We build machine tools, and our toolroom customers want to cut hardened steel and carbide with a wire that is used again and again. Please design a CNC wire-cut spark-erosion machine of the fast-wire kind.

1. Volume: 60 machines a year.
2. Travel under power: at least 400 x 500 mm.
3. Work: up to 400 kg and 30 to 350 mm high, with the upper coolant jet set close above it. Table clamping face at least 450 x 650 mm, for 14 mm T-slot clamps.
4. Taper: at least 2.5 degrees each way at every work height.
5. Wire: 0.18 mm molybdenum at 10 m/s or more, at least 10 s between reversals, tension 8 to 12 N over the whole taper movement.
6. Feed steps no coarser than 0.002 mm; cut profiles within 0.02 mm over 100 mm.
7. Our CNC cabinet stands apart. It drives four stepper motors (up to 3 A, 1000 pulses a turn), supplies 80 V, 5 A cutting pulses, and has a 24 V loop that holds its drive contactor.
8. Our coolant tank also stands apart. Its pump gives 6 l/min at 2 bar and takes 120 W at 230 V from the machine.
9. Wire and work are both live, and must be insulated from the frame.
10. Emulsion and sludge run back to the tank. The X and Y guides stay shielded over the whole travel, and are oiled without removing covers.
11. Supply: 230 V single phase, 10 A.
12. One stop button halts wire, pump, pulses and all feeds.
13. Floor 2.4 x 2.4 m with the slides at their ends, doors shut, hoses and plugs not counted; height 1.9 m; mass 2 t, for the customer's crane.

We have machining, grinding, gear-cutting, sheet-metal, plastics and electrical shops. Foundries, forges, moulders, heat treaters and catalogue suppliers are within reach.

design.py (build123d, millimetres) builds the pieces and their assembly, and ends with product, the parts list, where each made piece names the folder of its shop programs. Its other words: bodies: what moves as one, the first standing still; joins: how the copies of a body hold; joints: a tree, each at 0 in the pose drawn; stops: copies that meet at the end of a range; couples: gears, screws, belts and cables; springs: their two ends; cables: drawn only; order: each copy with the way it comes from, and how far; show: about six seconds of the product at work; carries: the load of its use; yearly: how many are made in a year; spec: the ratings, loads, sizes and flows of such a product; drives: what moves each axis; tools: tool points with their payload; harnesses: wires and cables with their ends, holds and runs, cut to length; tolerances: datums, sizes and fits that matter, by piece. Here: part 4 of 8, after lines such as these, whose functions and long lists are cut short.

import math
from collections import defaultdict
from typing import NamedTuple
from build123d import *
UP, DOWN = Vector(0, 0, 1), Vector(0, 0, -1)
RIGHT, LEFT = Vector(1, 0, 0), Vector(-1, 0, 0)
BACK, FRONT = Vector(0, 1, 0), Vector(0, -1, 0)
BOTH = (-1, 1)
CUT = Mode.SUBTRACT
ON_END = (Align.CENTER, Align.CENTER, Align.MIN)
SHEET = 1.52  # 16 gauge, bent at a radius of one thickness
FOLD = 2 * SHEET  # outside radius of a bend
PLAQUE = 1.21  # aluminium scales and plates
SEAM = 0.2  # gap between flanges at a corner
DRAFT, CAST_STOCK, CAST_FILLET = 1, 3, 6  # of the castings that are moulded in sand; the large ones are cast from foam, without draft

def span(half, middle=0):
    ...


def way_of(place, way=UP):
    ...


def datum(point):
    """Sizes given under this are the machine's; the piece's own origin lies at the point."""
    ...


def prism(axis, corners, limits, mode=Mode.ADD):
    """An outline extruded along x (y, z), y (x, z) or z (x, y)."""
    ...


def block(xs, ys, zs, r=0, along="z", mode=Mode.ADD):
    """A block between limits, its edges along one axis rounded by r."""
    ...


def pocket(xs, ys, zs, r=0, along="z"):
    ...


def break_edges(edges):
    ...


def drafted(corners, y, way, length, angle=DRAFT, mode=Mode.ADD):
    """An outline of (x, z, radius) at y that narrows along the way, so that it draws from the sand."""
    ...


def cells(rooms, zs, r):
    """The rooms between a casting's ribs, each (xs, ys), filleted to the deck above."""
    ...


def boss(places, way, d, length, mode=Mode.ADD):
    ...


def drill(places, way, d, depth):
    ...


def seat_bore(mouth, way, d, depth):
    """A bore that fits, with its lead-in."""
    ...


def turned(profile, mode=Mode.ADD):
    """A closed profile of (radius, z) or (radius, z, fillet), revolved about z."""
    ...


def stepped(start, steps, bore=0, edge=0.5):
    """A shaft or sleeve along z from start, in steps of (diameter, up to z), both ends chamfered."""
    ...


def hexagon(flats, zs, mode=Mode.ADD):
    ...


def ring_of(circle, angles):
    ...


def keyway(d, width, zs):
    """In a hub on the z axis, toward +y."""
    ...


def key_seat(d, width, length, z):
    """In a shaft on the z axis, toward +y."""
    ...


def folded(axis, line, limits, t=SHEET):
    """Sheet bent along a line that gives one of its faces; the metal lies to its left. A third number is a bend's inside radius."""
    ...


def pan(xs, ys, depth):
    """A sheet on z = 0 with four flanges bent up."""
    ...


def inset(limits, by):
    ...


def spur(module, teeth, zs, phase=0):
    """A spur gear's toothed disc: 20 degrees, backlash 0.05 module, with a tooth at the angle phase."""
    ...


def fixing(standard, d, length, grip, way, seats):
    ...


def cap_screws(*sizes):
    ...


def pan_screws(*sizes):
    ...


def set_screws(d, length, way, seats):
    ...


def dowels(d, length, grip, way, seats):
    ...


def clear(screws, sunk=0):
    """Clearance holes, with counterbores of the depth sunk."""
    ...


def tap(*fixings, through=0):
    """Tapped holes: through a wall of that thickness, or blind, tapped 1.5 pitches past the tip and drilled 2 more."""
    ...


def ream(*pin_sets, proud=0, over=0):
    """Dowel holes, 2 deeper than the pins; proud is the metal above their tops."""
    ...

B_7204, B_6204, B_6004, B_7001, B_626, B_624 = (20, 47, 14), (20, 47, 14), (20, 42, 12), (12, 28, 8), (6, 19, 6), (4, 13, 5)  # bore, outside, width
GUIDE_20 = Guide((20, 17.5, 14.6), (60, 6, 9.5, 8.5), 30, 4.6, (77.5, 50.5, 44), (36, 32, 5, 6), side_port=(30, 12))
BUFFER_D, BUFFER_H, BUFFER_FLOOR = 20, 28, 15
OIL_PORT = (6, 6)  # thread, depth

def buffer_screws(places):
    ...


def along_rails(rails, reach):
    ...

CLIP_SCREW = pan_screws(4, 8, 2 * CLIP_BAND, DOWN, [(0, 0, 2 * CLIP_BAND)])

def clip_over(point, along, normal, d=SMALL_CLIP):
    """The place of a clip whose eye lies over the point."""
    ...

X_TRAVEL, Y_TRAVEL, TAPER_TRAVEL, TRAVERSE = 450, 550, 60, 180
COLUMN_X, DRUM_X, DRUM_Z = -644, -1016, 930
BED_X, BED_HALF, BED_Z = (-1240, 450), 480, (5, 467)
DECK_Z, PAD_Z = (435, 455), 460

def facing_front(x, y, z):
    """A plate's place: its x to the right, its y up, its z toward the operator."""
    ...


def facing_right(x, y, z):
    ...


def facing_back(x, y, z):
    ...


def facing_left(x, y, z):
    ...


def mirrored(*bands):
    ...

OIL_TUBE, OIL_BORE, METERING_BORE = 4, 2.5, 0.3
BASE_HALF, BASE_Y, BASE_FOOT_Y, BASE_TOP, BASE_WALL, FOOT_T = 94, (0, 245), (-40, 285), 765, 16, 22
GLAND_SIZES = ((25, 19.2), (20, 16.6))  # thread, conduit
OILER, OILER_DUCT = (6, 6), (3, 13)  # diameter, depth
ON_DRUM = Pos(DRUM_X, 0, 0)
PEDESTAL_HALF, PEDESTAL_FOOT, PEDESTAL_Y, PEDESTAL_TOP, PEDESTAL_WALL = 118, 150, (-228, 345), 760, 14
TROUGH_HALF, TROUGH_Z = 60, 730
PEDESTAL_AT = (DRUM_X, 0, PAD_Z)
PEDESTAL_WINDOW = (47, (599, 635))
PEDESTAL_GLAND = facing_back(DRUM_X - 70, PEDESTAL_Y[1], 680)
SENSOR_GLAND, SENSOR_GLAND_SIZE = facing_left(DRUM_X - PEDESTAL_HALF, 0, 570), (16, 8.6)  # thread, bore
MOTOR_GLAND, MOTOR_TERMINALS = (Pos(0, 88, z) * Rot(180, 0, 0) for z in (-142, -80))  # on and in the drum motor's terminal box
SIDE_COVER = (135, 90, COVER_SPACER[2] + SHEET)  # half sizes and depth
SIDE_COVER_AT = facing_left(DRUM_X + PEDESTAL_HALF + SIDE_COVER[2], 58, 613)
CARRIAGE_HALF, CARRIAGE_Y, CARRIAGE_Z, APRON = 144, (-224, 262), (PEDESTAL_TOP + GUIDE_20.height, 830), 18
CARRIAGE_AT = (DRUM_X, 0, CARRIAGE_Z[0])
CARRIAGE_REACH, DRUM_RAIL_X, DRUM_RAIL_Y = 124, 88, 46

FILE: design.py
DRUM_RAIL_L = TRAVERSE + 2 * CARRIAGE_REACH + GUIDE_20.block[0]
DRUM_RAILS = [Pos(x, DRUM_RAIL_Y, PEDESTAL_TOP) * Rot(0, 0, 90) for x in span(DRUM_RAIL_X, DRUM_X)]
DRUM_BLOCKS, DRUM_BUFFERS = along_rails(DRUM_RAILS, CARRIAGE_REACH), along_rails(DRUM_RAILS, (DRUM_RAIL_L + BUFFER_D) / 2)
# Each block has a cup of its own, on a level stem that passes through the apron into its outer side port; the inner port is plugged. Two more cups wet the near rail.
OIL_STEM, STEM_HOLE = (8, 35), 11  # across flats, length
OUTER_PORTS, INNER_PORTS = ([runner * GUIDE_20.oil_ports()[(runner.position.X < DRUM_X) == outer] for runner in DRUM_BLOCKS] for outer in (True, False))
BLOCK_CUPS = [(facing_left if port.position.X < DRUM_X else facing_right)(*(port * Pos(0, 0, OIL_STEM[1])).position) for port in OUTER_PORTS]
RAIL_CUPS = [facing_right(DRUM_X + CARRIAGE_HALF, y, BLOCK_CUPS[0].position.Z) for y in span(CARRIAGE_REACH, BLOCK_CUPS[0].position.Y)]
STEM_MOUTHS = [(DRUM_X + way_of(cup).X * CARRIAGE_HALF, cup.position.Y, cup.position.Z) for cup in BLOCK_CUPS]
OIL_PIPE, PIPE_START = (4, 0.8), 10  # of the rail cups' spouts: diameter, wall; behind the cup's seat
SPOUT_L = CARRIAGE_HALF - PIPE_START - DRUM_RAIL_X - GUIDE_20.rail[0] / 2 - 0.5
CARRIAGE_TUNNEL, SCREW_BOSS_BORE = 56, 24
END_COVER = (182, 66, 823)  # length, depth, top
HOUSING_HALF, HOUSING_TOP, HOUSING_BEVEL, HOUSING_FOOT, DRUM_ROOM = 105, 1025, 49, 130, 118
GEAR_HOUSING_Y, MOTOR_HOUSING_Y = (CARRIAGE_Y[0] + SHEET, -DRUM_ROOM), (DRUM_ROOM, 212)
GEAR_HOUSING_AT, MOTOR_HOUSING_AT = (DRUM_X, -DRUM_ROOM, DRUM_Z), (DRUM_X, DRUM_ROOM, DRUM_Z)
HOUSING_FEET_Y = ((-200, -DRUM_ROOM), MOTOR_HOUSING_Y)
HOUSING_LID_AT = (DRUM_X, CARRIAGE_Y[0], DRUM_Z)
CRANK_CAP_AT, CRANK_CAP_D = facing_front(*HOUSING_LID_AT), 44  # keeps fingers off the shaft's end; it comes off only to wind wire
HOUSING_WALL, BEARING_WALL, HOUSING_BORE, BELL_SPIGOT, BELL_BORE = 18, 24, 41, (110, 5), 104  # IEC 71 B5 bell
SEAT_GROOVE = (49.5, 1.85)  # for a circlip DIN 472 47; the motor housing's seat is bored through, in line with its bell
DRUM_D, DRUM_HALF, DRUM_BORE, DISC_D, DISC_Z = 155, 100, 141, 166, (84, 112)
DISC_FIT = 0.08
WIRE_D, WINDING_HALF = 0.18, 52
DISC_KEYWAY = (8, 18.5, 2.5)  # width, reach from the axis, corners; milled, since laminate can't be broached
DRUM_JOURNAL, COUPLING_Z, DRUM_THREAD = 120, 141, (DRUM_HALF + 2, DISC_Z[1] + 2)
TRAVERSE_MODULE, TRAVERSE_TEETH, TRAVERSE_LEAD = 1.25, (30, 80, 28, 84), 2
FIRST_STAGE, SECOND_STAGE, STUD_FACE, STUD_BOSS = (-210, -198), (-194, -182), -180, 20
IDLER_Z = DRUM_Z - TRAVERSE_MODULE * sum(TRAVERSE_TEETH[:2]) / 2
TRAVERSE_Z = IDLER_Z - TRAVERSE_MODULE * sum(TRAVERSE_TEETH[2:]) / 2
DRUM_AXIS, IDLER_AXIS, TRAVERSE_AXIS = (facing_back(DRUM_X, 0, z) for z in (DRUM_Z, IDLER_Z, TRAVERSE_Z))
DRUM_MOTOR_AT = DRUM_AXIS * Pos(0, 0, MOTOR_HOUSING_Y[1]) * Rot(180, 0, -90)
GEAR_OILERS = [Pos(DRUM_X + x, sum(stage) / 2, HOUSING_TOP) for x, stage in ((0, FIRST_STAGE), (30, SECOND_STAGE))]  # each drips on the teeth of one stage
SCREW_BOSS, TRAVERSE_NUT, TRAVERSE_END = (-178, -150), (-44, -12), 90
SHROUD_HALF, SHROUD_Z, SHROUD_NOTCH = 56.5, (TROUGH_Z + 7, CARRIAGE_Z[0] - 2), 32  # inside half width
SHROUD_AT = facing_back(DRUM_X, SCREW_BOSS[1], TRAVERSE_Z)
DRUM_PINION_KEY, TRAVERSE_KEY = -198, -186
DRUM_SEAT, CRANK_SQUARE = DRUM_JOURNAL + B_6204[2] - DRUM_ROOM, (10, 11)
DRUM_KEYS = [(16, 5, 16, DRUM_PINION_KEY), *[(25, 8, 18, z) for z in span(DRUM_HALF - 11)], (14, 5, 16, COUPLING_Z + 13)]  # shaft, width, length, place
TRAVERSE_THREAD, TRAVERSE_STUD = (SCREW_BOSS[1] + 9, TRAVERSE_END), (SECOND_STAGE[0] - 16, SECOND_STAGE[0] - 2)
TRAVERSE_NUT_D, BRACKET_HALF, OIL_HOLE = 25, 26, 3
TRAVERSE_PORT = set_screws(OIL_PORT[0], 4, RIGHT, [(-BRACKET_HALF, 0, sum(TRAVERSE_NUT) / 2)])
TRAVERSE_ELBOW = TRAVERSE_AXIS * Plane(TRAVERSE_PORT.spots[0][0], x_dir=UP + FRONT, z_dir=LEFT).location
PEDESTAL_CLIPS = [clip_over((DRUM_X + 66, PEDESTAL_Y[1], z), UP, BACK) for z in (540, 660)]
TROUGH_CLIPS = [clip_over((DRUM_X + 34, y, TROUGH_Z), FRONT, UP) for y in (270, 100)]
GUARD_LEAN, GUARD_TOP, GUARD_FRONT, GUARD_LENGTH = 25, (-950, 1277), -934, 430
GUARD_FOOT = (DRUM_X - 30, GUARD_FRONT)
GUARD_AT = Pos(GUARD_TOP[0], 0, GUARD_TOP[1]) * Rot(0, GUARD_LEAN, 0)
# The dogs reverse the drum after 40 of traverse; their fingers reach the overtravel sensor, on a track of its own, after 46. Braking takes 4 more.
SENSOR_SPOTS, SENSOR_L = ((-42, -24), (-66, 0), (-42, 24)), 60  # reverse, overtravel, reverse
DOG_Y, DOG_HALF, DOG_FINGER = 112, 48, ((-48, -32), 66)  # the finger: across, half length
SENSOR_BRACKET_AT = Pos(DRUM_X - PEDESTAL_HALF, 0, 735)
SENSORS = [SENSOR_BRACKET_AT * Pos(x, y, 20) for x, y in SENSOR_SPOTS]

DOGS = [Pos(DRUM_X - CARRIAGE_HALF, y, SENSORS[0].position.Z + 1.5) for y in span(DOG_Y)]

PEDESTAL_SCREWS = cap_screws(12, 25, 9, DOWN, [(x, y, PAD_Z + 9) for x in span(PEDESTAL_FOOT - 16, DRUM_X) for y in inset(PEDESTAL_Y, 40)])
PEDESTAL_DOWELS = dowels(8, 40, FOOT_T, DOWN, [(x, y, PAD_Z + FOOT_T) for x, y in zip(span(PEDESTAL_FOOT - 14, DRUM_X), inset(PEDESTAL_Y, 80))])
DRUM_RAIL_SCREWS = cap_screws(5, 20, 9, DOWN, GUIDE_20.rail_holes(DRUM_RAIL_L)).at(*DRUM_RAILS)
DRUM_BLOCK_SCREWS = cap_screws(5, 35, 30, DOWN, GUIDE_20.block_holes(30)).at(*DRUM_BLOCKS)
SIDE_COVER_SCREWS = pan_screws(5, 20, SIDE_COVER[2], UP, [(x, y, 0) for x in span(SIDE_COVER[0] - 14) for y in span(SIDE_COVER[1] - 24)])
HOUSING_SCREWS = cap_screws(8, 35, FOOT_T, DOWN, [(x, y, CARRIAGE_Z[1] + FOOT_T) for ys in HOUSING_FEET_Y for y in inset(ys, 18)
                                                 for x in span(HOUSING_FOOT - 12, DRUM_X)])
HOUSING_DOWELS = dowels(8, 40, FOOT_T, DOWN, [(x, sum(ys) / 2, CARRIAGE_Z[1] + FOOT_T) for ys in HOUSING_FEET_Y for x in span(HOUSING_FOOT - 12, DRUM_X)])
IDLER_STUD = set_screws(10, 16, BACK, [(DRUM_X, STUD_FACE, IDLER_Z)])
CUP_THREADS = set_screws(6, 6, LEFT, [cup.position for cup in RAIL_CUPS])
PORT_PLUGS = set_screws(OIL_PORT[0], 6, DOWN, [(0, 0, 1)]).at(*INNER_PORTS)
HOUSING_LID_SCREWS = pan_screws(5, 10, SHEET, BACK, [(x, CARRIAGE_Y[0], DRUM_Z - 4) for x in span(HOUSING_HALF - 9, DRUM_X)])
CRANK_CAP_SCREWS = pan_screws(3, 4, SHEET, DOWN, [(x, 0, SHEET) for x in span(16)])
DRUM_MOTOR_SCREWS = fixing("ISO4017", 8, 20, 10, FRONT, [(DRUM_X + x, MOTOR_HOUSING_Y[1] + 10, DRUM_Z + z) for x, z in ring_of(130, range(45, 360, 90))])
END_COVER_SCREWS = cap_screws(5, 10, SHEET, BACK, [(x, CARRIAGE_Y[0] - SHEET, END_COVER[2] - 17) for x in span(110, DRUM_X)])
WIRE_SCREWS = pan_screws(4, 12, 0, FRONT, [(0, DRUM_D / 2, z) for z in span(DRUM_HALF - 6)])
DRUM_PINION_SCREW = set_screws(5, 6, LEFT, [(14, 0, FIRST_STAGE[1] + 6)])
HUB_SCREW = set_screws(5, 10, FRONT, [(0, 19, 12)])
TRAVERSE_NUT_SCREWS = cap_screws(4, 14, 6, UP, [(x, y, TRAVERSE_NUT[0] - 6) for x, y in ring_of(36, range(45, 360, 90))])
TRAVERSE_BRACKET_SCREWS = cap_screws(8, 25, 14, FRONT, [(x, TROUGH_Z + 14 - TRAVERSE_Z, sum(TRAVERSE_NUT) / 2) for x in span(40)])
SHROUD_SCREWS = pan_screws(4, 8, SHEET, DOWN, [(x, -13, SHEET) for x in span(36)])
GUARD_SCREWS = pan_screws(4, 10, SHEET, DOWN, [(x, y, HOUSING_TOP + SHEET) for x in inset(GUARD_FOOT, 14) for y in span(DRUM_ROOM + 9)])
SENSOR_BRACKET_SCREWS = cap_screws(5, 10, SHEET, RIGHT, [(-SHEET, y, -22) for y in span(42)])
DOG_SCREWS = cap_screws(5, 10, SHEET, RIGHT, [(-SHEET, y, 26) for y in span(8)])


def pedestal_casting():
    xs, inner = span(PEDESTAL_HALF), inset(PEDESTAL_Y, PEDESTAL_WALL)
    with BuildPart() as casting:
        with Locations(ON_DRUM):
            block(xs, PEDESTAL_Y, (PAD_Z, PEDESTAL_TOP), 6)
            block(span(PEDESTAL_FOOT), PEDESTAL_Y, (PAD_Z, PAD_Z + FOOT_T), 6)
            pocket(inset(xs, PEDESTAL_WALL), inner, (PAD_Z, TROUGH_Z - 18), 12)
            cells([(band, inner) for band in mirrored((TROUGH_HALF + 12, PEDESTAL_HALF - PEDESTAL_WALL))], (PAD_Z, PEDESTAL_TOP - 20), 12)
            pocket(span(TROUGH_HALF), PEDESTAL_Y, (TROUGH_Z, PEDESTAL_TOP + 10), 5, "y")
            pocket(span(PEDESTAL_WINDOW[0]), PEDESTAL_Y, PEDESTAL_WINDOW[1], 10, "y")  # a sling goes through here
        with Locations(SIDE_COVER_AT):
            pocket(span(SIDE_COVER[0] - 30), span(SIDE_COVER[1] - 20), (0, SIDE_COVER[2] + PEDESTAL_WALL), 15)
    return casting.part


def make_pedestal():
    with BuildPart() as pedestal, datum(PEDESTAL_AT):
        add(pedestal_casting())
        drill([PEDESTAL_GLAND.position], FRONT, GLAND_SIZES[1][0], PEDESTAL_WALL)
        drill([SENSOR_GLAND.position], RIGHT, SENSOR_GLAND_SIZE[0], PEDESTAL_WALL)
        clear(PEDESTAL_SCREWS, FOOT_T)
        tap(*pedestal_threads())
        tap(SIDE_COVER_SCREWS.at(SIDE_COVER_AT), SENSOR_BRACKET_SCREWS.at(SENSOR_BRACKET_AT), through=PEDESTAL_WALL)
        ream(PEDESTAL_DOWELS)
    return pedestal.part


def pedestal_threads():
    return DRUM_RAIL_SCREWS, buffer_screws(DRUM_BUFFERS), TRAVERSE_BRACKET_SCREWS.at(TRAVERSE_AXIS), CLIP_SCREW.at(*PEDESTAL_CLIPS, *TROUGH_CLIPS)


def make_pedestal_cover():
    with BuildPart() as cover:
        pan(span(SIDE_COVER[0]), span(SIDE_COVER[1]), SIDE_COVER[2])
        clear(SIDE_COVER_SCREWS)
    return cover.part


def carriage_casting():
    low, top = CARRIAGE_Z
    with BuildPart() as casting:
        with Locations(ON_DRUM):
            block(span(CARRIAGE_HALF), CARRIAGE_Y, (PEDESTAL_TOP, top))
            pocket(span(CARRIAGE_HALF - APRON), CARRIAGE_Y, (PEDESTAL_TOP, low))
            pocket(span(CARRIAGE_TUNNEL), CARRIAGE_Y, (PEDESTAL_TOP, top - 12), CAST_FILLET, "y")
            block(span(CARRIAGE_TUNNEL), SCREW_BOSS, (low, top))
            block(span(CARRIAGE_TUNNEL - 6), SCREW_BOSS, (TRAVERSE_Z - 24, low))
            pocket(span(CARRIAGE_TUNNEL + 2), (CARRIAGE_Y[0] - 10, SCREW_BOSS[0]), (PEDESTAL_TOP, top), 4)
    return casting.part


def make_carriage():
    """The housings' tapped holes take eye bolts to lift it."""
    with BuildPart() as carriage, datum(CARRIAGE_AT):
        add(carriage_casting())
        across = carriage.edges().filter_by(Axis.Y).group_by(Axis.X)
        break_edges(across[0] + across[-1])
        with Locations(TRAVERSE_AXIS):
            drill([(0, 0, SCREW_BOSS[0])], UP, SCREW_BOSS_BORE, SCREW_BOSS[1] - SCREW_BOSS[0])
            for z, way in zip(SCREW_BOSS, (UP, DOWN)):
                seat_bore((0, 0, z), way, *B_7001[1:])
        drill([cup.position for cup in RAIL_CUPS], LEFT, OIL_PIPE[0] + 0.1, APRON)
        for mouth, cup in zip(STEM_MOUTHS, BLOCK_CUPS):
            drill([mouth], way_of(cup, DOWN), STEM_HOLE, APRON)
        clear(DRUM_BLOCK_SCREWS, 10)
        tap(HOUSING_SCREWS, END_COVER_SCREWS, DOG_SCREWS.at(*DOGS), CUP_THREADS, SHROUD_SCREWS.at(SHROUD_AT))
        ream(HOUSING_DOWELS)
    return carriage.part


def make_gear_shroud():
    """Closes the traverse gear's room at the sides and toward the trough."""
    reach = CARRIAGE_Y[0] + 2 * SHEET - SCREW_BOSS[1]
    with BuildPart() as shroud:
        folded("y", [(-SHROUD_HALF, reach), (-SHROUD_HALF, 0), (SHROUD_HALF, 0), (SHROUD_HALF, reach)], [z - TRAVERSE_Z for z in SHROUD_Z])
        drill([(0, 0, 0)], UP, SHROUD_NOTCH, SHEET)
        clear(SHROUD_SCREWS)
    return shroud.part


def make_oil_stem():
    (flats, length), (thread, depth) = OIL_STEM, OIL_PORT
    with BuildPart() as stem:
        hexagon(flats, (0, length))
        boss([(0, 0, 0)], DOWN, thread, depth - 1)
        Hole(OIL_BORE / 2)
        drill([(0, 0, length)], DOWN, thread, depth + 2)
    return stem.part


def make_oil_spout():
    """Leads an outer cup's oil into the ball track of the near rail."""
    with BuildPart() as spout:
        stepped(0, [(OIL_PIPE[0], SPOUT_L)], OIL_PIPE[0] - 2 * OIL_PIPE[1], 0)
    return spout.part


def make_oil_cup():
    with BuildPart() as cup:
        stepped(-6, [(6, 0), (8, 14)])
        boss([(0, 0, 10)], BACK, 7, 6)
        boss([(0, 5, 10)], BACK, 13, 9)
        drill([(0, 0, -6)], UP, OIL_BORE, 17.5)
        drill([(0, 0, 10)], BACK, 4, 6)
        drill([(0, 6, 10)], BACK, 11, 7)  # the well, under its lid
    return cup.part


END_COVER_AT = Pos(DRUM_X, CARRIAGE_Y[0], END_COVER[2]) * Rot(180, 0, 0)


def make_carriage_cover():
    length, depth, top = END_COVER
    under = top - TROUGH_Z - 4
    with BuildPart() as cover:
        pan(span(CARRIAGE_HALF), (0, length), depth)
        pocket(span(CARRIAGE_HALF), (0, SHEET), (28, depth))  # the rails pass under this flange
        folded("x", [(-44, under), (0, under), (0, 28)], span(TROUGH_HALF - 3))  # this tongue guards the traverse gear
        clear(END_COVER_SCREWS.at(END_COVER_AT.inverse()))
    return cover.part


def housing_outline(wall=0, r=0, floor=CARRIAGE_Z[1]):
    x0, x1, top, bevel = *inset(span(HOUSING_HALF, DRUM_X), wall), HOUSING_TOP - wall, HOUSING_BEVEL - 0.6 * wall
    return [(x0, floor, r), (x1, floor, r), (x1, top, r), (x0 + bevel, top, r), (x0, top - bevel, r)]


def housing_body(ys, side):
    """Body and feet as cast, parted at the drum's end, with stock on ends, top and sole."""
    (x0, x1), (toe0, toe1), over = span(HOUSING_HALF + 2, DRUM_X), span(HOUSING_FOOT, DRUM_X), CAST_STOCK + 2
    sole, foot, top = CARRIAGE_Z[1] - over, CARRIAGE_Z[1] + FOOT_T + CAST_STOCK, HOUSING_TOP + over
    corners = [(toe0, sole), (toe1, sole), (toe1, foot), (x1, foot), (x1, top), (x0 + HOUSING_BEVEL + over, top), (x0, HOUSING_TOP - HOUSING_BEVEL), (x0, foot), (toe0, foot)]
    drafted([(*corner, 3) for corner in corners], side * (DRUM_ROOM - CAST_STOCK), BACK * side, ys[1] - ys[0] + 2 * CAST_STOCK)


def machine_housing(ys, side, seat):
    """Ends, top, sole and feet, and a bearing seat that opens toward the drum."""
    block(span(HOUSING_FOOT + 1, DRUM_X), ys, (CARRIAGE_Z[1], HOUSING_TOP), mode=Mode.INTERSECT)
    mouth = (DRUM_X, side * DRUM_ROOM, DRUM_Z)
    seat_bore(mouth, BACK * side, B_6204[1], seat)
    drill([mouth], BACK * side, HOUSING_BORE, BEARING_WALL)
    clear(HOUSING_SCREWS, CAST_STOCK)
    ream(HOUSING_DOWELS, proud=CAST_STOCK)
    tap(GUARD_SCREWS)


def gear_housing_casting():
    mouth, wall, under = GEAR_HOUSING_Y[0] - CAST_STOCK, -DRUM_ROOM - BEARING_WALL, CARRIAGE_Z[1] - 30
    (x0, x1), top, toe = span(STUD_BOSS, DRUM_X), IDLER_Z + STUD_BOSS, HOUSING_FEET_Y[0][0]
    with BuildPart() as room:
        drafted(housing_outline(HOUSING_WALL, 12, under), mouth, BACK, wall - mouth, 2 * DRAFT)
        drafted([(x0, under - 20), (x1, under - 20), (x1, top, 12), (x0, top, 12)], wall, FRONT, wall - STUD_FACE + CAST_STOCK, 2 * DRAFT, CUT)
        fillet([edge for edge in room.edges().group_by(Axis.Y)[-1] if edge.bounding_box().max.Z > under + 5], CAST_FILLET)
    with BuildPart() as casting:
        housing_body(GEAR_HOUSING_Y, -1)
        add(room.part, mode=CUT)
        for side in BOTH:  # the feet end short of the lid
            notch = [(HOUSING_HALF + 1, mouth - 1), (HOUSING_FOOT + 1, mouth - 1), (HOUSING_FOOT + 1, toe), (HOUSING_HALF + 2, toe, CAST_FILLET)]
            prism("z", [(DRUM_X + side * x, *rest) for x, *rest in notch], (under, IDLER_Z + STUD_BOSS), CUT)
    return casting.part


def make_gear_housing():
    with BuildPart() as case, datum(GEAR_HOUSING_AT):
        add(gear_housing_casting())
        machine_housing(GEAR_HOUSING_Y, -1, DRUM_SEAT)
        pocket(span(STUD_BOSS, DRUM_X), (STUD_FACE - CAST_STOCK, STUD_FACE), (CARRIAGE_Z[1], IDLER_Z + STUD_BOSS))
        seat, duct, through = OILER[0] / 2, OILER_DUCT[0] / 2, HOUSING_WALL + 4
        with Locations(*GEAR_OILERS):
            turned([(0, 0), (seat, 0), (seat, -OILER[1]), (duct, -OILER[1] - 0.85), (duct, -through), (0, -through)], CUT)
        tap(IDLER_STUD, HOUSING_LID_SCREWS)
    return case.part


def coupling_room():
    """The motor housing's core, as far as it lies within the casting."""
    with BuildPart() as core:
        prism("y", housing_outline(HOUSING_WALL, 12, CARRIAGE_Z[1] + HOUSING_WALL), (DRUM_ROOM + BEARING_WALL, MOTOR_HOUSING_Y[1] - HOUSING_WALL))
        fillet([edge for face in core.faces().filter_by(Axis.Y) for edge in face.edges()], CAST_FILLET)
        boss([(DRUM_X, DRUM_ROOM - CAST_STOCK, DRUM_Z)], BACK, B_6204[1] - 2 * CAST_STOCK, BEARING_WALL + CAST_STOCK)
        boss([(DRUM_X, MOTOR_HOUSING_Y[1] + CAST_STOCK, DRUM_Z)], FRONT, BELL_BORE - 2 * CAST_STOCK, HOUSING_WALL + CAST_STOCK)
    return core.part


def make_motor_housing():
    back = (DRUM_X, MOTOR_HOUSING_Y[1], DRUM_Z)
    with BuildPart() as case, datum(MOTOR_HOUSING_AT):
        housing_body(MOTOR_HOUSING_Y, 1)
        add(coupling_room(), mode=CUT)
        machine_housing(MOTOR_HOUSING_Y, 1, BEARING_WALL)
        drill([(DRUM_X, DRUM_ROOM + DRUM_SEAT, DRUM_Z)], BACK, *SEAT_GROOVE)
        seat_bore(back, FRONT, *BELL_SPIGOT)
        drill([back], FRONT, BELL_BORE, HOUSING_WALL)
        tap(DRUM_MOTOR_SCREWS, through=HOUSING_WALL)
    return case.part


def make_housing_lid():
    with BuildPart() as lid, datum(HOUSING_LID_AT):
        prism("y", housing_outline(), (CARRIAGE_Y[0], GEAR_HOUSING_Y[0]))
        drill([HOUSING_LID_AT], BACK, 22, SHEET)  # for the winding crank
        clear(HOUSING_LID_SCREWS)
        tap(CRANK_CAP_SCREWS.at(CRANK_CAP_AT), through=SHEET)
    return lid.part


def make_crank_cap():
    with BuildPart() as cap:
        Cylinder(CRANK_CAP_D / 2, SHEET, align=ON_END)
        clear(CRANK_CAP_SCREWS)
    return cap.part


def make_drum_tube():
    with BuildPart() as tube:
        stepped(-DRUM_HALF, [(DRUM_D, DRUM_HALF)], DRUM_BORE)
        tap(WIRE_SCREWS, through=WIRE_SCREWS.length)
    return tube.part


def make_drum_disc():
    """Insulates the tube from the shaft; its press fit centres and drives the tube."""
    with BuildPart() as disc:
        stepped(DISC_Z[0], [(DRUM_BORE + DISC_FIT, DRUM_HALF), (DISC_D, DISC_Z[1])], 25, 1.5)
        drill([(0, 0, DRUM_HALF)], UP, 56, DISC_Z[1])
        pocket(span(DISC_KEYWAY[0] / 2), (0, DISC_KEYWAY[1]), DISC_Z, DISC_KEYWAY[2])
        drill([WIRE_SCREWS.spots[1][0]], FRONT, 4.1, WIRE_SCREWS.length + 2)
    return disc.part


def make_drum_shaft():
    flats, length = CRANK_SQUARE
    with BuildPart() as shaft:
        stepped(FIRST_STAGE[0] - length, [(13, FIRST_STAGE[0]), (16, FIRST_STAGE[1] + 12), (19.5, -DRUM_JOURNAL - 16), (20, -DRUM_JOURNAL), (25, -DISC_Z[1]), (36, -DRUM_HALF),
                                          (25, DRUM_THREAD[0] - 3), (22.7, DRUM_THREAD[0]), (25, DRUM_THREAD[1]), (23, DRUM_JOURNAL), (20, COUPLING_Z), (14, COUPLING_Z + 25)])
        with PolarLocations(flats, 4):
            pocket(span(flats / 2), span(flats), (FIRST_STAGE[0] - length, FIRST_STAGE[0]))
        for key in DRUM_KEYS:
            key_seat(*key)
    return shaft.part


def make_coupling_hub():
    """Jaw coupling 19; the hub's outer face lies on z = 0."""
    with BuildPart() as hub:
        stepped(0, [(40, 39)], 14)
        drill([(0, 0, 25)], UP, 18, 14)
        with PolarLocations(0, 3, 30):
            prism("z", [(0, 0), *ring_of(80, (15, 60, 105))], (25, 39), CUT)
        keyway(14, 5, (0, 25))
        tap(HUB_SCREW.at(Pos(0, 1, 0)), through=HUB_SCREW.length + 2)
    return hub.part


def make_coupling_spider():
    with BuildPart() as spider:
        stepped(27, [(40, 39)], 12, 0)
        with PolarLocations(0, 6, 30):
            prism("z", [*ring_of(17.8, (15, -15)), *ring_of(80, (-15, 15))], (27, 39), CUT)
    return spider.part


def make_drum_motor():
    """IEC 71 B5; the flange's face lies on z = 0, and the terminal box faces +y."""
    with BuildPart() as motor:
        turned([(0, -213), (69, -213, 8), (69, -158), (61, -158), (61, -52), (66, -52), (66, -40), (53.5, -36), (53.5, -10), (80, -10), (80, 0), (55, 0), (55, 3.5), (0, 3.5)])
        with PolarLocations(64, 24):
            block(span(5), span(1.25), (-158, -52))
        block(span(47), (50, 112), (-142, -48), 6, "y")
        pocket(span(42), (70, 108), (MOTOR_GLAND.position.Z + 10, MOTOR_TERMINALS.position.Z), 4, "y")
        drill([MOTOR_GLAND.position], UP, GLAND_SIZES[1][0], 10)
        drill([(x, y, 0) for x, y in ring_of(130, range(45, 360, 90))], DOWN, 10, 10)
        drill([(0, 0, -150)], UP, 14.1, 160)
    return motor.part


def make_drum_motor_shaft():
    with BuildPart() as shaft:
        stepped(-149.9, [(14, 30)])
        block(span(2.5), (0, 9), (7, 27))
    return shaft.part


def make_drum_pinion():
    with BuildPart() as pinion:
        spur(TRAVERSE_MODULE, TRAVERSE_TEETH[0], FIRST_STAGE, -90)
        stepped(FIRST_STAGE[1], [(28, FIRST_STAGE[1] + 12)], edge=0)
        drill([(0, 0, FIRST_STAGE[0])], UP, 16, 24)
        keyway(16, 5, (FIRST_STAGE[0], 0))
        tap(DRUM_PINION_SCREW, through=14)
    return pinion.part


def make_idler_gear():
    with BuildPart() as gear:
        spur(TRAVERSE_MODULE, TRAVERSE_TEETH[1], (FIRST_STAGE[0] + 1, FIRST_STAGE[1]), 90 + 180 / TRAVERSE_TEETH[1])
        drill([(0, 0, FIRST_STAGE[0])], UP, 25, 12)
    return gear.part


def make_idler_pinion():
    """The idler gear is pressed onto its hub."""
    with BuildPart() as pinion:
        spur(TRAVERSE_MODULE, TRAVERSE_TEETH[2], SECOND_STAGE, -90)
        stepped(FIRST_STAGE[0] + 1, [(25.04, FIRST_STAGE[1]), (30, SECOND_STAGE[1] + 1)])
        drill([(0, 0, FIRST_STAGE[0])], UP, 16, 30)
    return pinion.part


def make_traverse_gear():
    with BuildPart() as gear:
        spur(TRAVERSE_MODULE, TRAVERSE_TEETH[3], SECOND_STAGE, 90 + 180 / TRAVERSE_TEETH[3])
        stepped(SECOND_STAGE[1], [(24, SCREW_BOSS[0] - 1), (17, SCREW_BOSS[0])], edge=0)
        drill([(0, 0, SECOND_STAGE[0])], UP, 12, 16)
        keyway(12, 4, (SECOND_STAGE[0], 0))
    return gear.part


def make_traverse_screw():
    """Tr16 x 2; both threads end in a relief."""
    with BuildPart() as screw:
        stepped(TRAVERSE_STUD[0], [(10, TRAVERSE_STUD[1]), (7.7, TRAVERSE_STUD[1] + 3), (12, SCREW_BOSS[1]), (16, TRAVERSE_THREAD[0] - 4), (13, TRAVERSE_THREAD[0]),
                                   (16, TRAVERSE_END)], edge=1)
        key_seat(12, 4, 12, TRAVERSE_KEY)
    return screw.part


def make_bearing_spacer():
    """Between the inner rings of the traverse screw's bearings, which stand back to back; the nut draws them onto it, and so gives them their preload."""
    with BuildPart() as spacer:
        stepped(SCREW_BOSS[0] + B_7001[2], [(16, SCREW_BOSS[1] - B_7001[2])], 12.1, 0.3)
    return spacer.part


def make_traverse_nut():
    with BuildPart() as nut:
        stepped(TRAVERSE_NUT[0] - 6, [(46, TRAVERSE_NUT[0]), (TRAVERSE_NUT_D - 0.04, TRAVERSE_NUT[1])], 16)
        drill([TRAVERSE_PORT.spots[0][0]], RIGHT, OIL_HOLE, BRACKET_HALF)
        clear(TRAVERSE_NUT_SCREWS)
    return nut.part


def make_traverse_bracket():
    floor = TROUGH_Z - TRAVERSE_Z
    half = [(52, floor), (52, floor + TRAVERSE_BRACKET_SCREWS.grip), (BRACKET_HALF, floor + TRAVERSE_BRACKET_SCREWS.grip, 6), (BRACKET_HALF, 24, 8)]
    with BuildPart() as bracket:
        prism("z", half + [(-x, *rest) for x, *rest in reversed(half)], TRAVERSE_NUT)
        seat_bore((0, 0, TRAVERSE_NUT[0]), UP, TRAVERSE_NUT_D, TRAVERSE_NUT[1] - TRAVERSE_NUT[0])
        drill([TRAVERSE_PORT.spots[0][0]], RIGHT, OIL_HOLE, BRACKET_HALF)
        tap(TRAVERSE_NUT_SCREWS, TRAVERSE_PORT)
        clear(TRAVERSE_BRACKET_SCREWS)
    return bracket.part


def make_drum_guard():
    def on_back(x, z):
        point = (GUARD_AT * Pos(x, 0, z)).position
        return point.X, point.Z

    edge, lip, low = FOLD + SEAM, (GUARD_FRONT, GUARD_TOP[1]), HOUSING_TOP + FOLD + SEAM
    side = [on_back(0, -edge), on_back(edge, -edge), (GUARD_FRONT, GUARD_TOP[1] - edge), (GUARD_FRONT, low), (GUARD_FOOT[0] - 3, low), on_back(15, -GUARD_LENGTH), on_back(0, -GUARD_LENGTH)]
    foot = [(DRUM_ROOM - SHEET, low), (DRUM_ROOM - SHEET, HOUSING_TOP), (DRUM_ROOM + 16, HOUSING_TOP)]
    with BuildPart() as guard, datum(GUARD_AT.position):
        with Locations(GUARD_AT):
            folded("z", [(150, DRUM_ROOM), (0, DRUM_ROOM), (0, -DRUM_ROOM), (150, -DRUM_ROOM)], (-GUARD_LENGTH, 20))
        prism("y", side, span(DRUM_ROOM), Mode.INTERSECT)
        folded("y", [lip, GUARD_TOP, on_back(0, -20)], span(DRUM_ROOM - edge))
        for way in BOTH:
            folded("x", [(way * y, z) for y, z in foot[::way]], GUARD_FOOT)
        clear(GUARD_SCREWS)
    return guard.part


def make_sensor_bracket():
    with BuildPart() as bracket:
        folded("y", [(0, -34), (0, 0), (SENSOR_SPOTS[1][0] - 14, 0)], span(52))
        drill([(x, y, 0) for x, y in SENSOR_SPOTS], DOWN, 12.5, SHEET)  # sensor bracket M12
        clear(SENSOR_BRACKET_SCREWS)
    return bracket.part


def make_sensor():
    with BuildPart() as sensor:
        stepped(-SENSOR_L, [(10.5, -42), (12, 0)])
    return sensor.part


def make_reversing_dog():
    with BuildPart() as dog:
        folded("y", [(DOG_FINGER[0][0], 0), (0, 0), (0, 38)], span(DOG_HALF))
        block(DOG_FINGER[0], span(DOG_FINGER[1]), (0, SHEET))
        pocket((-SHEET, 0), span(DOG_HALF - 6), span(2.75, DOG_SCREWS.spots[0][0].Z), 2.7, "x")
    return dog.part


# ---------------------------------------------------------------- side cabinet

CABINET_X, CABINET_Y, CABINET_Z = (-1014, -521), (-675, -BED_HALF), (75, 616)
CABINET_MIDDLE = sum(CABINET_X) / 2
CABINET_AT = (CABINET_MIDDLE, CABINET_Y[1], CABINET_Z[0])
CABINET_PORT = (CABINET_MIDDLE + 40, CABINET_Y[1], 122)  # cables pass into the bed here
OPENING_HALF, PANEL_Z, DOORWAY_Z, PANEL_DEPTH, DOOR_GAP, DOOR_DEPTH = 225, (476, 602), (90, 458), 12, 3, 12
PANEL_HALF, DOOR_HALF = (OPENING_HALF, (PANEL_Z[1] - PANEL_Z[0]) / 2), (OPENING_HALF - DOOR_GAP, (DOORWAY_Z[1] - DOORWAY_Z[0]) / 2 - DOOR_GAP)
RECESS_AT = facing_front(CABINET_MIDDLE, CABINET_Y[0] + SHEET + PANEL_DEPTH, sum(PANEL_Z) / 2)
PANEL_T = SHEET + PLAQUE
PANEL_AT = RECESS_AT * Pos(0, 0, PANEL_T)
LAMP_SPOT, STOP_SPOT, MAIN_SWITCH_SPOT = (-161, 29), (-161, -24), (159, 0)
BUTTON_SPOTS, SELECTOR_SPOTS = ((-84, 29), (-84, -24)), ((-7, 29), (-7, -24), (66, 2))
LAMP_AT, STOP_AT, MAIN_SWITCH_AT = (PANEL_AT * Pos(*spot) for spot in (LAMP_SPOT, STOP_SPOT, MAIN_SWITCH_SPOT))
BUTTONS, SELECTORS = ([PANEL_AT * Pos(*spot) for spot in spots] for spots in (BUTTON_SPOTS, SELECTOR_SPOTS))
DOOR_AT = facing_back(CABINET_MIDDLE, CABINET_Y[0], sum(DOORWAY_Z) / 2)
LOUVRE, LOUVRE_X, LOUVRE_Y, LOUVRE_PITCH, LOUVRE_ROWS = (72, 14, 5), 84, 12, 31, 6  # length, width, height
DOOR_HINGE_D, DOOR_HINGE_L, DOOR_SWING = 14, 80, 213
DOOR_HINGES = [Pos(CABINET_MIDDLE - OPENING_HALF + 2, CABINET_Y[0] - DOOR_HINGE_D / 2, z) for z in span(91, sum(DOORWAY_Z) / 2 - 3)]
LATCH_AT, LATCH, LATCH_PIVOT, LATCH_KEY, LATCH_D = facing_front(-601, CABINET_Y[0], 268), (14, 53), 30, -38, 20
LATCH_HOLE = LATCH_D + 0.3
TONGUE_Z = span(1.5, -DOOR_DEPTH - SHEET - 1.55)
DOOR_STOP_AT = Pos(CABINET_MIDDLE + OPENING_HALF, CABINET_Y[0] + SHEET, sum(DOORWAY_Z) / 2)
LAMP_BLOCK, CONTACT_BLOCK, MAIN_SWITCH_BLOCK = ((13, 13), 45), ((15, 19), 47), ((22, 22), 58)  # half sizes, depth behind the panel
SWITCH_SPINDLE, SWITCH_CAM = (5, 30), (12, (-50, -16))  # square, reach behind the panel; the cam shaft that it turns: diameter, ends
PLATE_HALF, MOUNTING_T, PLATE_STAND, STANDOFF_D = (205, 170), 2.66, 12, 7.1
PLATE_AT = facing_front(CABINET_MIDDLE, CABINET_Y[1] - PLATE_STAND, 330)  # the mounting plate and all on it
ON_PLATE = PLATE_AT * Pos(0, 0, MOUNTING_T)
DIN_L, DIN_H, DIN_X, DIN_Y = 220, 7.5, -53, (45, -125)
DIN_RAILS = [ON_PLATE * Pos(DIN_X, y, 0) for y in DIN_Y]
DUCT, DUCT_SLOT, DUCT_PITCH, DUCT_GROOVE = (DIN_L, 25, 40), (9, 6), 20, (0.5, 36, 38)  # a slot's width and floor; the lid's groove: depth, from, to
DUCT_X, DUCT_Y = span(124, DIN_X), span(100, DIN_Y[0])  # four ducts frame the upper rail
DUCTS = [ON_PLATE * Pos(DIN_X, y, 0) for y in DUCT_Y] + [ON_PLATE * Pos(x, DIN_Y[0], 0) * Rot(0, 0, 90) for x in DUCT_X]
INVERTER, INVERTER_SPOT = (36, 60, 138), (145, DIN_Y[0])  # half width, half height, depth
INVERTER_AT = ON_PLATE * Pos(*INVERTER_SPOT)
BOARD, BOARD_STAND, BOARD_SPOT = (50, 40), 10, (142, -108)
BOARD_AT = ON_PLATE * Pos(*BOARD_SPOT, BOARD_STAND)
BOARD_PLUGS = {"J1": (34, 32), "J2": (-21, 32), "J3": (-3, -32), "J4": (29, -32), "J5": (13, 32), "J6": (-32, -32)}
BOARD_HOLES = [(x, y) for x in span(BOARD[0] - 5) for y in span(BOARD[1] - 5)]
PLATE_HOLES = [(x, y) for x in span(PLATE_HALF[0] - 9) for y in (9 - PLATE_HALF[1], 110)]
RESISTOR, RESISTOR_FOOT = (56, 20, 20), (14, 2)  # half length, half width, height; a foot's length and thickness
RESISTOR_AT = facing_front(CABINET_MIDDLE + 105, CABINET_Y[1] - PLATE_STAND, 582)  # it takes the drum's energy at each reversal
RESISTOR_HOLES = [(x, 0) for x in span(RESISTOR[0] + RESISTOR_FOOT[0] / 2)]
PLATE_STANDOFFS = [place * Pos(x, y, -PLATE_STAND) for place, holes in ((PLATE_AT, PLATE_HOLES), (RESISTOR_AT, RESISTOR_HOLES)) for x, y in holes]
ENTRY_AT, ENTRY_D = facing_front(*CABINET_PORT), 60
ENTRY_CABLES = {"arm": 8, "drum sensors": 8.6, "release": 8.6, "pump": 8.6, "mains": 8.6, "drum motor": 7.2}  # the entry plate grips each in a hole of its own
ENTRY_HOLES = dict(zip(ENTRY_CABLES, ring_of(36, range(-30, 330, 60))))
BED_EARTH = facing_front(CABINET_MIDDLE - 65, CABINET_Y[1], 100)  # it stands through a hole in the cabinet's back
CABINET_EARTHS = (facing_front(CABINET_MIDDLE - 140, CABINET_Y[1] - SHEET, 100), facing_right(CABINET_X[0] + SHEET, CABINET_Y[0] + 45, 370))
DOOR_EARTH = DOOR_AT * Pos(DOOR_HALF[0] - 35, -100, SHEET)

BED_EARTH_ROOT = set_screws(6, 9, BACK, [BED_EARTH.position])
CABINET_SCREWS = cap_screws(8, 16, SHEET, BACK, [(x, CABINET_Y[1] - SHEET, z) for x in span(170, CABINET_MIDDLE) for z in (120, 400)])
PANEL_SCREWS = pan_screws(3, 6, PLAQUE, DOWN, [(0, y, 0) for y in span(PANEL_HALF[1] - 8)])
TONGUE_SCREW = pan_screws(5, 10, 0.3, UP, [(0, 0, TONGUE_Z[0])])
MOUNTING_SCREWS = pan_screws(5, 10, MOUNTING_T, DOWN, [(x, y, MOUNTING_T) for x, y in PLATE_HOLES])
DIN_SCREWS = pan_screws(4, 6, 1, DOWN, [(x, 0, 1) for x in span(DIN_L / 2 - 6)])
INVERTER_SCREWS = pan_screws(4, 8, 4, DOWN, [(x, y, 4) for x in span(30) for y in span(65.5)])
RESISTOR_SCREWS = cap_screws(5, 10, RESISTOR_FOOT[1], DOWN, [(x, y, RESISTOR_FOOT[1]) for x, y in RESISTOR_HOLES])
BOARD_SCREWS = pan_screws(3, 6, 1.6, DOWN, [(x, y, 1.6) for x, y in BOARD_HOLES])


class RailDevice(NamedTuple):
    """Its terminals take wires from above and below, at the height entry over the rail."""
    width: float
    high: float
    deep: float
    front: float
    shoulder: float
    poles: int
    pitch: float
    entry: float


BREAKER, CONTACTOR = RailDevice(35.6, 85, 68, 45, 44, 2, 17.8, 20), RailDevice(45, 58, 73, 34.8, 51.1, 5, 8.6, 36)
POWER_SUPPLY, TERMINAL_ROW = RailDevice(40, 125, 113, 95, 108, 3, 6.35, 98), RailDevice(19.8, 47.7, 42, 25, 31.5, 3, 5.2, 14)
TERMINAL_PAIR = TERMINAL_ROW._replace(width=TERMINAL_ROW.width - TERMINAL_ROW.pitch, poles=2)
TIMER, OVERLOAD = RailDevice(17.5, 85, 64, 45, 44, 4, 4.2, 32), RailDevice(17.5, 47.7, 62, 25, 31.5, 2, 7, 14)
RAIL_DEVICES = {  # piece, kind, rail, place along it
    "timer": ("Off-delay timer", TIMER, 0, 47), "overload": ("Pump overload", OVERLOAD, 1, 0),
    "supply": ("Power supply", POWER_SUPPLY, 0, 80), "pump contactor": ("Contactor", CONTACTOR, 0, 14), "drum contactor": ("Contactor", CONTACTOR, 0, -32),
    "breaker": ("Breaker", BREAKER, 0, -80), "pump terminals": ("Terminal row", TERMINAL_ROW, 1, -40), "earth terminals": ("Earth terminals", TERMINAL_ROW, 1, -60),
    "mains terminals": ("Terminal row", TERMINAL_ROW, 1, -80), "stop terminals": ("Terminal pair", TERMINAL_PAIR, 1, 25)}


def make_cabinet_front():
    (x0, x1), (front, back) = CABINET_X, CABINET_Y
    with BuildPart() as shell, datum(CABINET_AT):
        folded("z", [(x0, back), (x0, front), (x1, front), (x1, back)], CABINET_Z)
        for zs in (PANEL_Z, DOORWAY_Z):
            pocket(span(OPENING_HALF, CABINET_MIDDLE), (front, front + SHEET), zs, 1, "y")
    return shell.part

def make_cabinet_back():
    (front, back), (low, top) = CABINET_Y, CABINET_Z
    with BuildPart() as shell, datum(CABINET_AT):
        folded("x", [(front, low), (back, low), (back, top), (front, top)], CABINET_X)
        block(inset(CABINET_X, SHEET), (front + SHEET, back + 10), CABINET_Z, SHEET, mode=Mode.INTERSECT)
        drill([CABINET_PORT], FRONT, ENTRY_D, SHEET)
        drill([BED_EARTH.position], FRONT, 22, SHEET)
        drill([standoff.position for standoff in PLATE_STANDOFFS], FRONT, STANDOFF_D, SHEET)
        clear(CABINET_SCREWS)
    return shell.part


def make_cable_entry():
    """A rubber plate that snaps into its hole."""
    with BuildPart() as entry:
        stepped(-4, [(ENTRY_D + 1.6, 0), (ENTRY_D, SHEET), (ENTRY_D + 8, SHEET + 4)], edge=1)
        for name, (x, y) in ENTRY_HOLES.items():
            drill([(x, y, -4)], UP, ENTRY_CABLES[name], 10)
    return entry.part


def control_holes():
    drill([(x, y, 0) for x, y in (LAMP_SPOT, STOP_SPOT, MAIN_SWITCH_SPOT, *BUTTON_SPOTS, *SELECTOR_SPOTS)], DOWN, 22.3, PANEL_T)  # 22 hole


def make_panel_recess():
    with BuildPart() as recess:
        pan(span(PANEL_HALF[0] + SHEET), span(PANEL_HALF[1] + SHEET), PANEL_DEPTH)
        with Locations((0, 0, PANEL_T)):
            control_holes()
            tap(PANEL_SCREWS, through=SHEET)
    return recess.part


def make_control_panel():
    with BuildPart() as panel:
        block(span(PANEL_HALF[0] - 2), span(PANEL_HALF[1] - 2), (-PLAQUE, 0), 2)
        control_holes()
        clear(PANEL_SCREWS)
    return panel.part


def louvre(lift, mode):
    """A hood that stands out to -z and is open toward -y."""
    length, width, high = LOUVRE
    rise, root = high + SHEET, length + 2 * SHEET
    mouth = Plane((-root / 2, -width / 2, lift + SHEET), x_dir=RIGHT, z_dir=BACK)
    add(Solid.make_wedge(root, rise, width * rise / high, rise, 0, root - rise, 0, mouth), mode=mode)


def make_cabinet_door():
    with BuildPart() as door:
        pan(span(DOOR_HALF[0]), span(DOOR_HALF[1]), DOOR_DEPTH)
        with Locations((0, LOUVRE_Y, 0)), GridLocations(2 * LOUVRE_X, LOUVRE_PITCH, 2, LOUVRE_ROWS):
            louvre(0, Mode.ADD)
            louvre(SHEET, CUT)
        with Locations(DOOR_AT.inverse() * LATCH_AT):
            drill([(0, y, 0) for y in (LATCH_PIVOT, LATCH_KEY)], DOWN, LATCH_HOLE, SHEET)
    return door.part


def make_door_stop():
    """A joggled strip behind the door's free edge."""
    with BuildPart() as stop:
        folded("z", [(-14, DOOR_DEPTH - SHEET), (0, DOOR_DEPTH - SHEET), (9, 0), (18, 0)], span(DOOR_HALF[1] - 20))
    return stop.part


def make_door_hinge_pin():
    with BuildPart() as half:
        stepped(-DOOR_HINGE_L / 2, [(DOOR_HINGE_D, 0), (8, 28)], edge=1)
        block((-DOOR_HINGE_D / 2 - 2, -2), (4, DOOR_HINGE_D / 2), (1 - DOOR_HINGE_L / 2, -1))
    return half.part


def make_door_hinge_socket():
    with BuildPart() as half:
        stepped(0, [(DOOR_HINGE_D, DOOR_HINGE_L / 2)], edge=1)
        block((2, DOOR_HINGE_D / 2 + 2), (4, DOOR_HINGE_D / 2), (1, DOOR_HINGE_L / 2 - 1))
        drill([(0, 0, 0)], UP, 8.1, 30)
    return half.part


def make_latch_body():
    """A flush cabinet lock with a key barrel and a swing handle."""
    with BuildPart() as body:
        block(span(LATCH[0]), span(LATCH[1]), (0, 3), 3)
        boss([(0, y, 0) for y in (LATCH_PIVOT, LATCH_KEY)], DOWN, LATCH_D, DOOR_DEPTH + SHEET)
        boss([(0, LATCH_KEY, 3)], UP, 15, 4)
        pocket(span(0.8), span(4, LATCH_KEY), (4, 7))
        drill([(0, LATCH_PIVOT, 3)], DOWN, 10.1, 20)
    return body.part


def make_latch_handle():
    with BuildPart() as handle:
        block(span(9), (-54, 16), (3.05, 7), 3)
        boss([(0, 0, 4)], DOWN, 10, 4 - TONGUE_Z[1])
        block(span(3.5), span(3.5), (TONGUE_Z[0] + 0.3, TONGUE_Z[1]))
        tap(TONGUE_SCREW)
    return handle.part


def make_latch_tongue():
    with BuildPart() as tongue:
        block((-9, 55), span(9), TONGUE_Z, 4)
        pocket(span(3.5), span(3.5), TONGUE_Z)
    return tongue.part


def make_mounting_plate():
    with BuildPart() as plate:
        block(span(PLATE_HALF[0]), span(PLATE_HALF[1]), (0, MOUNTING_T), 4)
        clear(MOUNTING_SCREWS)
        with Locations(PLATE_AT.inverse()):
            tap(DIN_SCREWS.at(*DIN_RAILS, *DUCTS), through=MOUNTING_T)
            tap(INVERTER_SCREWS.at(INVERTER_AT), through=MOUNTING_T)
            with Locations(BOARD_AT):
                drill([(x, y, -BOARD_STAND) for x, y in BOARD_HOLES], DOWN, 3, MOUNTING_T)
    return plate.part


def make_din_rail():
    with BuildPart() as rail:
        folded("x", [(-17.5, DIN_H - 1), (-13.5, DIN_H - 1, 0.3), (-13.5, 0, 0.3), (13.5, 0, 0.3), (13.5, DIN_H - 1, 0.3), (17.5, DIN_H - 1)], span(DIN_L / 2), 1)
        clear(DIN_SCREWS)
    return rail.part


def make_rail_device(kind):
    """Its back lies on the face of a 35 mm rail, whose lips it hooks."""
    with BuildPart() as device:
        block(span(kind.width / 2), span(kind.high / 2), (-5.5, kind.shoulder))
        block(span(kind.width / 2), span(kind.front / 2), (kind.shoulder, kind.deep))
        pocket(span(kind.width), span(17.6), (-1.1, 0))
        pocket(span(kind.width), span(16.9), (-5.5, 0))
        with Locations((0, 0, kind.shoulder)), GridLocations(kind.pitch, (kind.high + kind.front) / 2, kind.poles, 2):
            Hole(min(0.4 * kind.pitch, 4), 4)  # over the terminal screws
    return device.part


def make_duct():
    """The last fingers are broken out, where the wires pass from duct to duct."""
    (length, width, high), (slot, floor), (depth, *groove) = DUCT, DUCT_SLOT, DUCT_GROOVE
    with BuildPart() as duct:
        block(span(length / 2), span(width / 2), (0, high))
        pocket(span(length / 2), span(width / 2 - 1.5), (1, high))
        with GridLocations(DUCT_PITCH, 0, length // DUCT_PITCH - 2, 1):
            pocket(span(slot / 2), span(width), (floor, high))
        with GridLocations(length, 0, 2, 1):
            pocket(span(DUCT_PITCH), span(width), (floor, high))
        with GridLocations(0, width, 1, 2):
            pocket(span(length), span(depth), groove)
        clear(DIN_SCREWS)
    return duct.part


def make_duct_lid():
    (length, width, high), (depth, low, top) = DUCT, DUCT_GROOVE
    with BuildPart() as lid:
        block(span(length / 2), span(width / 2 + 1.2), (low, high + 1.2))
        pocket(span(length), span(width / 2), (top, high))
        prism("x", [(-width / 2, low), (width / 2, low), (width / 2 - depth, top), (depth - width / 2, top)], span(length), CUT)
    return lid.part


def make_inverter():
    half, high, deep = INVERTER
    with BuildPart() as inverter:
        block(span(half), span(high + 11.5), (0, 4))
        block(span(half), span(high), (4, deep), 3)
        with GridLocations(9, 0, 7, 1):
            pocket(span(3), span(high), (8, 46))
        clear(INVERTER_SCREWS)
    return inverter.part


def make_braking_resistor():
    (length, width, high), (foot, thick) = RESISTOR, RESISTOR_FOOT
    with BuildPart() as resistor:
        block(span(length), span(width), (0, high), 2, "x")
        block(span(length + foot), span(width - 4), (0, thick), 3)
        with GridLocations(0, 6, 1, 5):
            pocket(span(length), span(1.5), (high - 2, high))
        clear(RESISTOR_SCREWS)
    return resistor.part


def make_relay_board():
    with BuildPart() as board:
        block(span(BOARD[0]), span(BOARD[1]), (0, 1.6), 2)
        drill([(x, y, 0) for x, y in BOARD_HOLES], UP, 3.2, 1.6)
    return board.part


def make_board_standoff():
    with BuildPart() as standoff:
        hexagon(5.5, (-BOARD_STAND, 0))
        boss([(0, 0, -BOARD_STAND)], DOWN, 3, 6)
        drill([(0, 0, 0)], DOWN, 3, 6)
    return standoff.part


def make_control_barrel(bezel, high):
    """The front part of a 22 mm control; it seats on the panel at z = 0."""
    with BuildPart() as barrel:
        stepped(-14, [(22, 0), (bezel, 1.5), (29, high)])
        drill([(0, 0, -8)], UP, 16.1, high + 8)
        drill([(0, 0, 2)], UP, 23.2, high)
    return barrel.part


def make_control_block(half, deep, cam=None):
    """Its fixing ring and contacts, behind the panel."""
    with BuildPart() as contacts:
        stepped(-16, [(29, -PANEL_T)], 22, 0)
        block(span(half[0]), span(half[1]), (-deep, -15), 2)
        if cam:
            drill([(0, 0, 0)], DOWN, cam[0] + 0.1, 0.1 - cam[1][0])
    return contacts.part


def make_stop_head():
    with BuildPart() as head:
        turned([(0, -3), (8, -3), (8, 8), (11.5, 8), (11.5, 20), (20, 24), (20, 39, 8), (0, 39)])
    return head.part


def make_button_cap():
    with BuildPart() as cap:
        stepped(-4, [(16, 7), (23, 17)], edge=1)
    return cap.part


def make_lamp_lens():
    with BuildPart() as lens:
        turned([(0, 2), (11.6, 2), (11.6, 14, 5), (0, 14)])
    return lens.part


def make_selector_grip():
    with BuildPart() as grip:
        stepped(-7.9, [(16, 2.1), (23, 12)])
        block(span(4), (-12, 22), (12, 27), 3)
    return grip.part


def make_main_switch_plate():
    with BuildPart() as plate:
        block(span(36), span(44), (0, 7), 3)
        pocket(span(29), span(35), (5, 7), 2)
        boss([(0, 0, 0)], DOWN, 22, 14)
        drill([(0, 0, -8)], UP, 16.1, 15)
        Hole(0.75 * SWITCH_SPINDLE[0])
    return plate.part


def make_main_switch_legend():
    with BuildPart() as legend:
        block(span(29), span(35), (5, 6), 2)
        Hole(8.5)
    return legend.part


def make_main_switch_knob():
    with BuildPart() as knob:
        stepped(-7.9, [(16, 6.1), (38, 14)])
        block(span(6), span(22), (14, 32), 4)
        block(span(SWITCH_SPINDLE[0] / 2), span(SWITCH_SPINDLE[0] / 2), (-SWITCH_SPINDLE[1], 0))
    return knob.part


def make_main_switch_cam():
    (square, reach), (d, zs) = SWITCH_SPINDLE, SWITCH_CAM
    with BuildPart() as cam:
        stepped(zs[0], [(d, zs[1])])
        pocket(span(square / 2), span(square / 2), (-reach - 1, zs[1]))
    return cam.part


# ---------------------------------------------------------------- putting it together

PLACES, BODIES, SCREWS = defaultdict(list), defaultdict(list, bed=[]), {}
GROUPS, JOINS, JOINTS, STOPS, COUPLES, SPRINGS, DRIVES = [], [], [], [], [], [], []
SCREW_KINDS = {"ISO4762": "Cap screw", "ISO7045": "Pan screw", "ISO4026": "Set screw", "ISO4017": "Bolt"}


def xyz(vector):
    return [round(v, 4) + 0 for v in Vector(vector)]
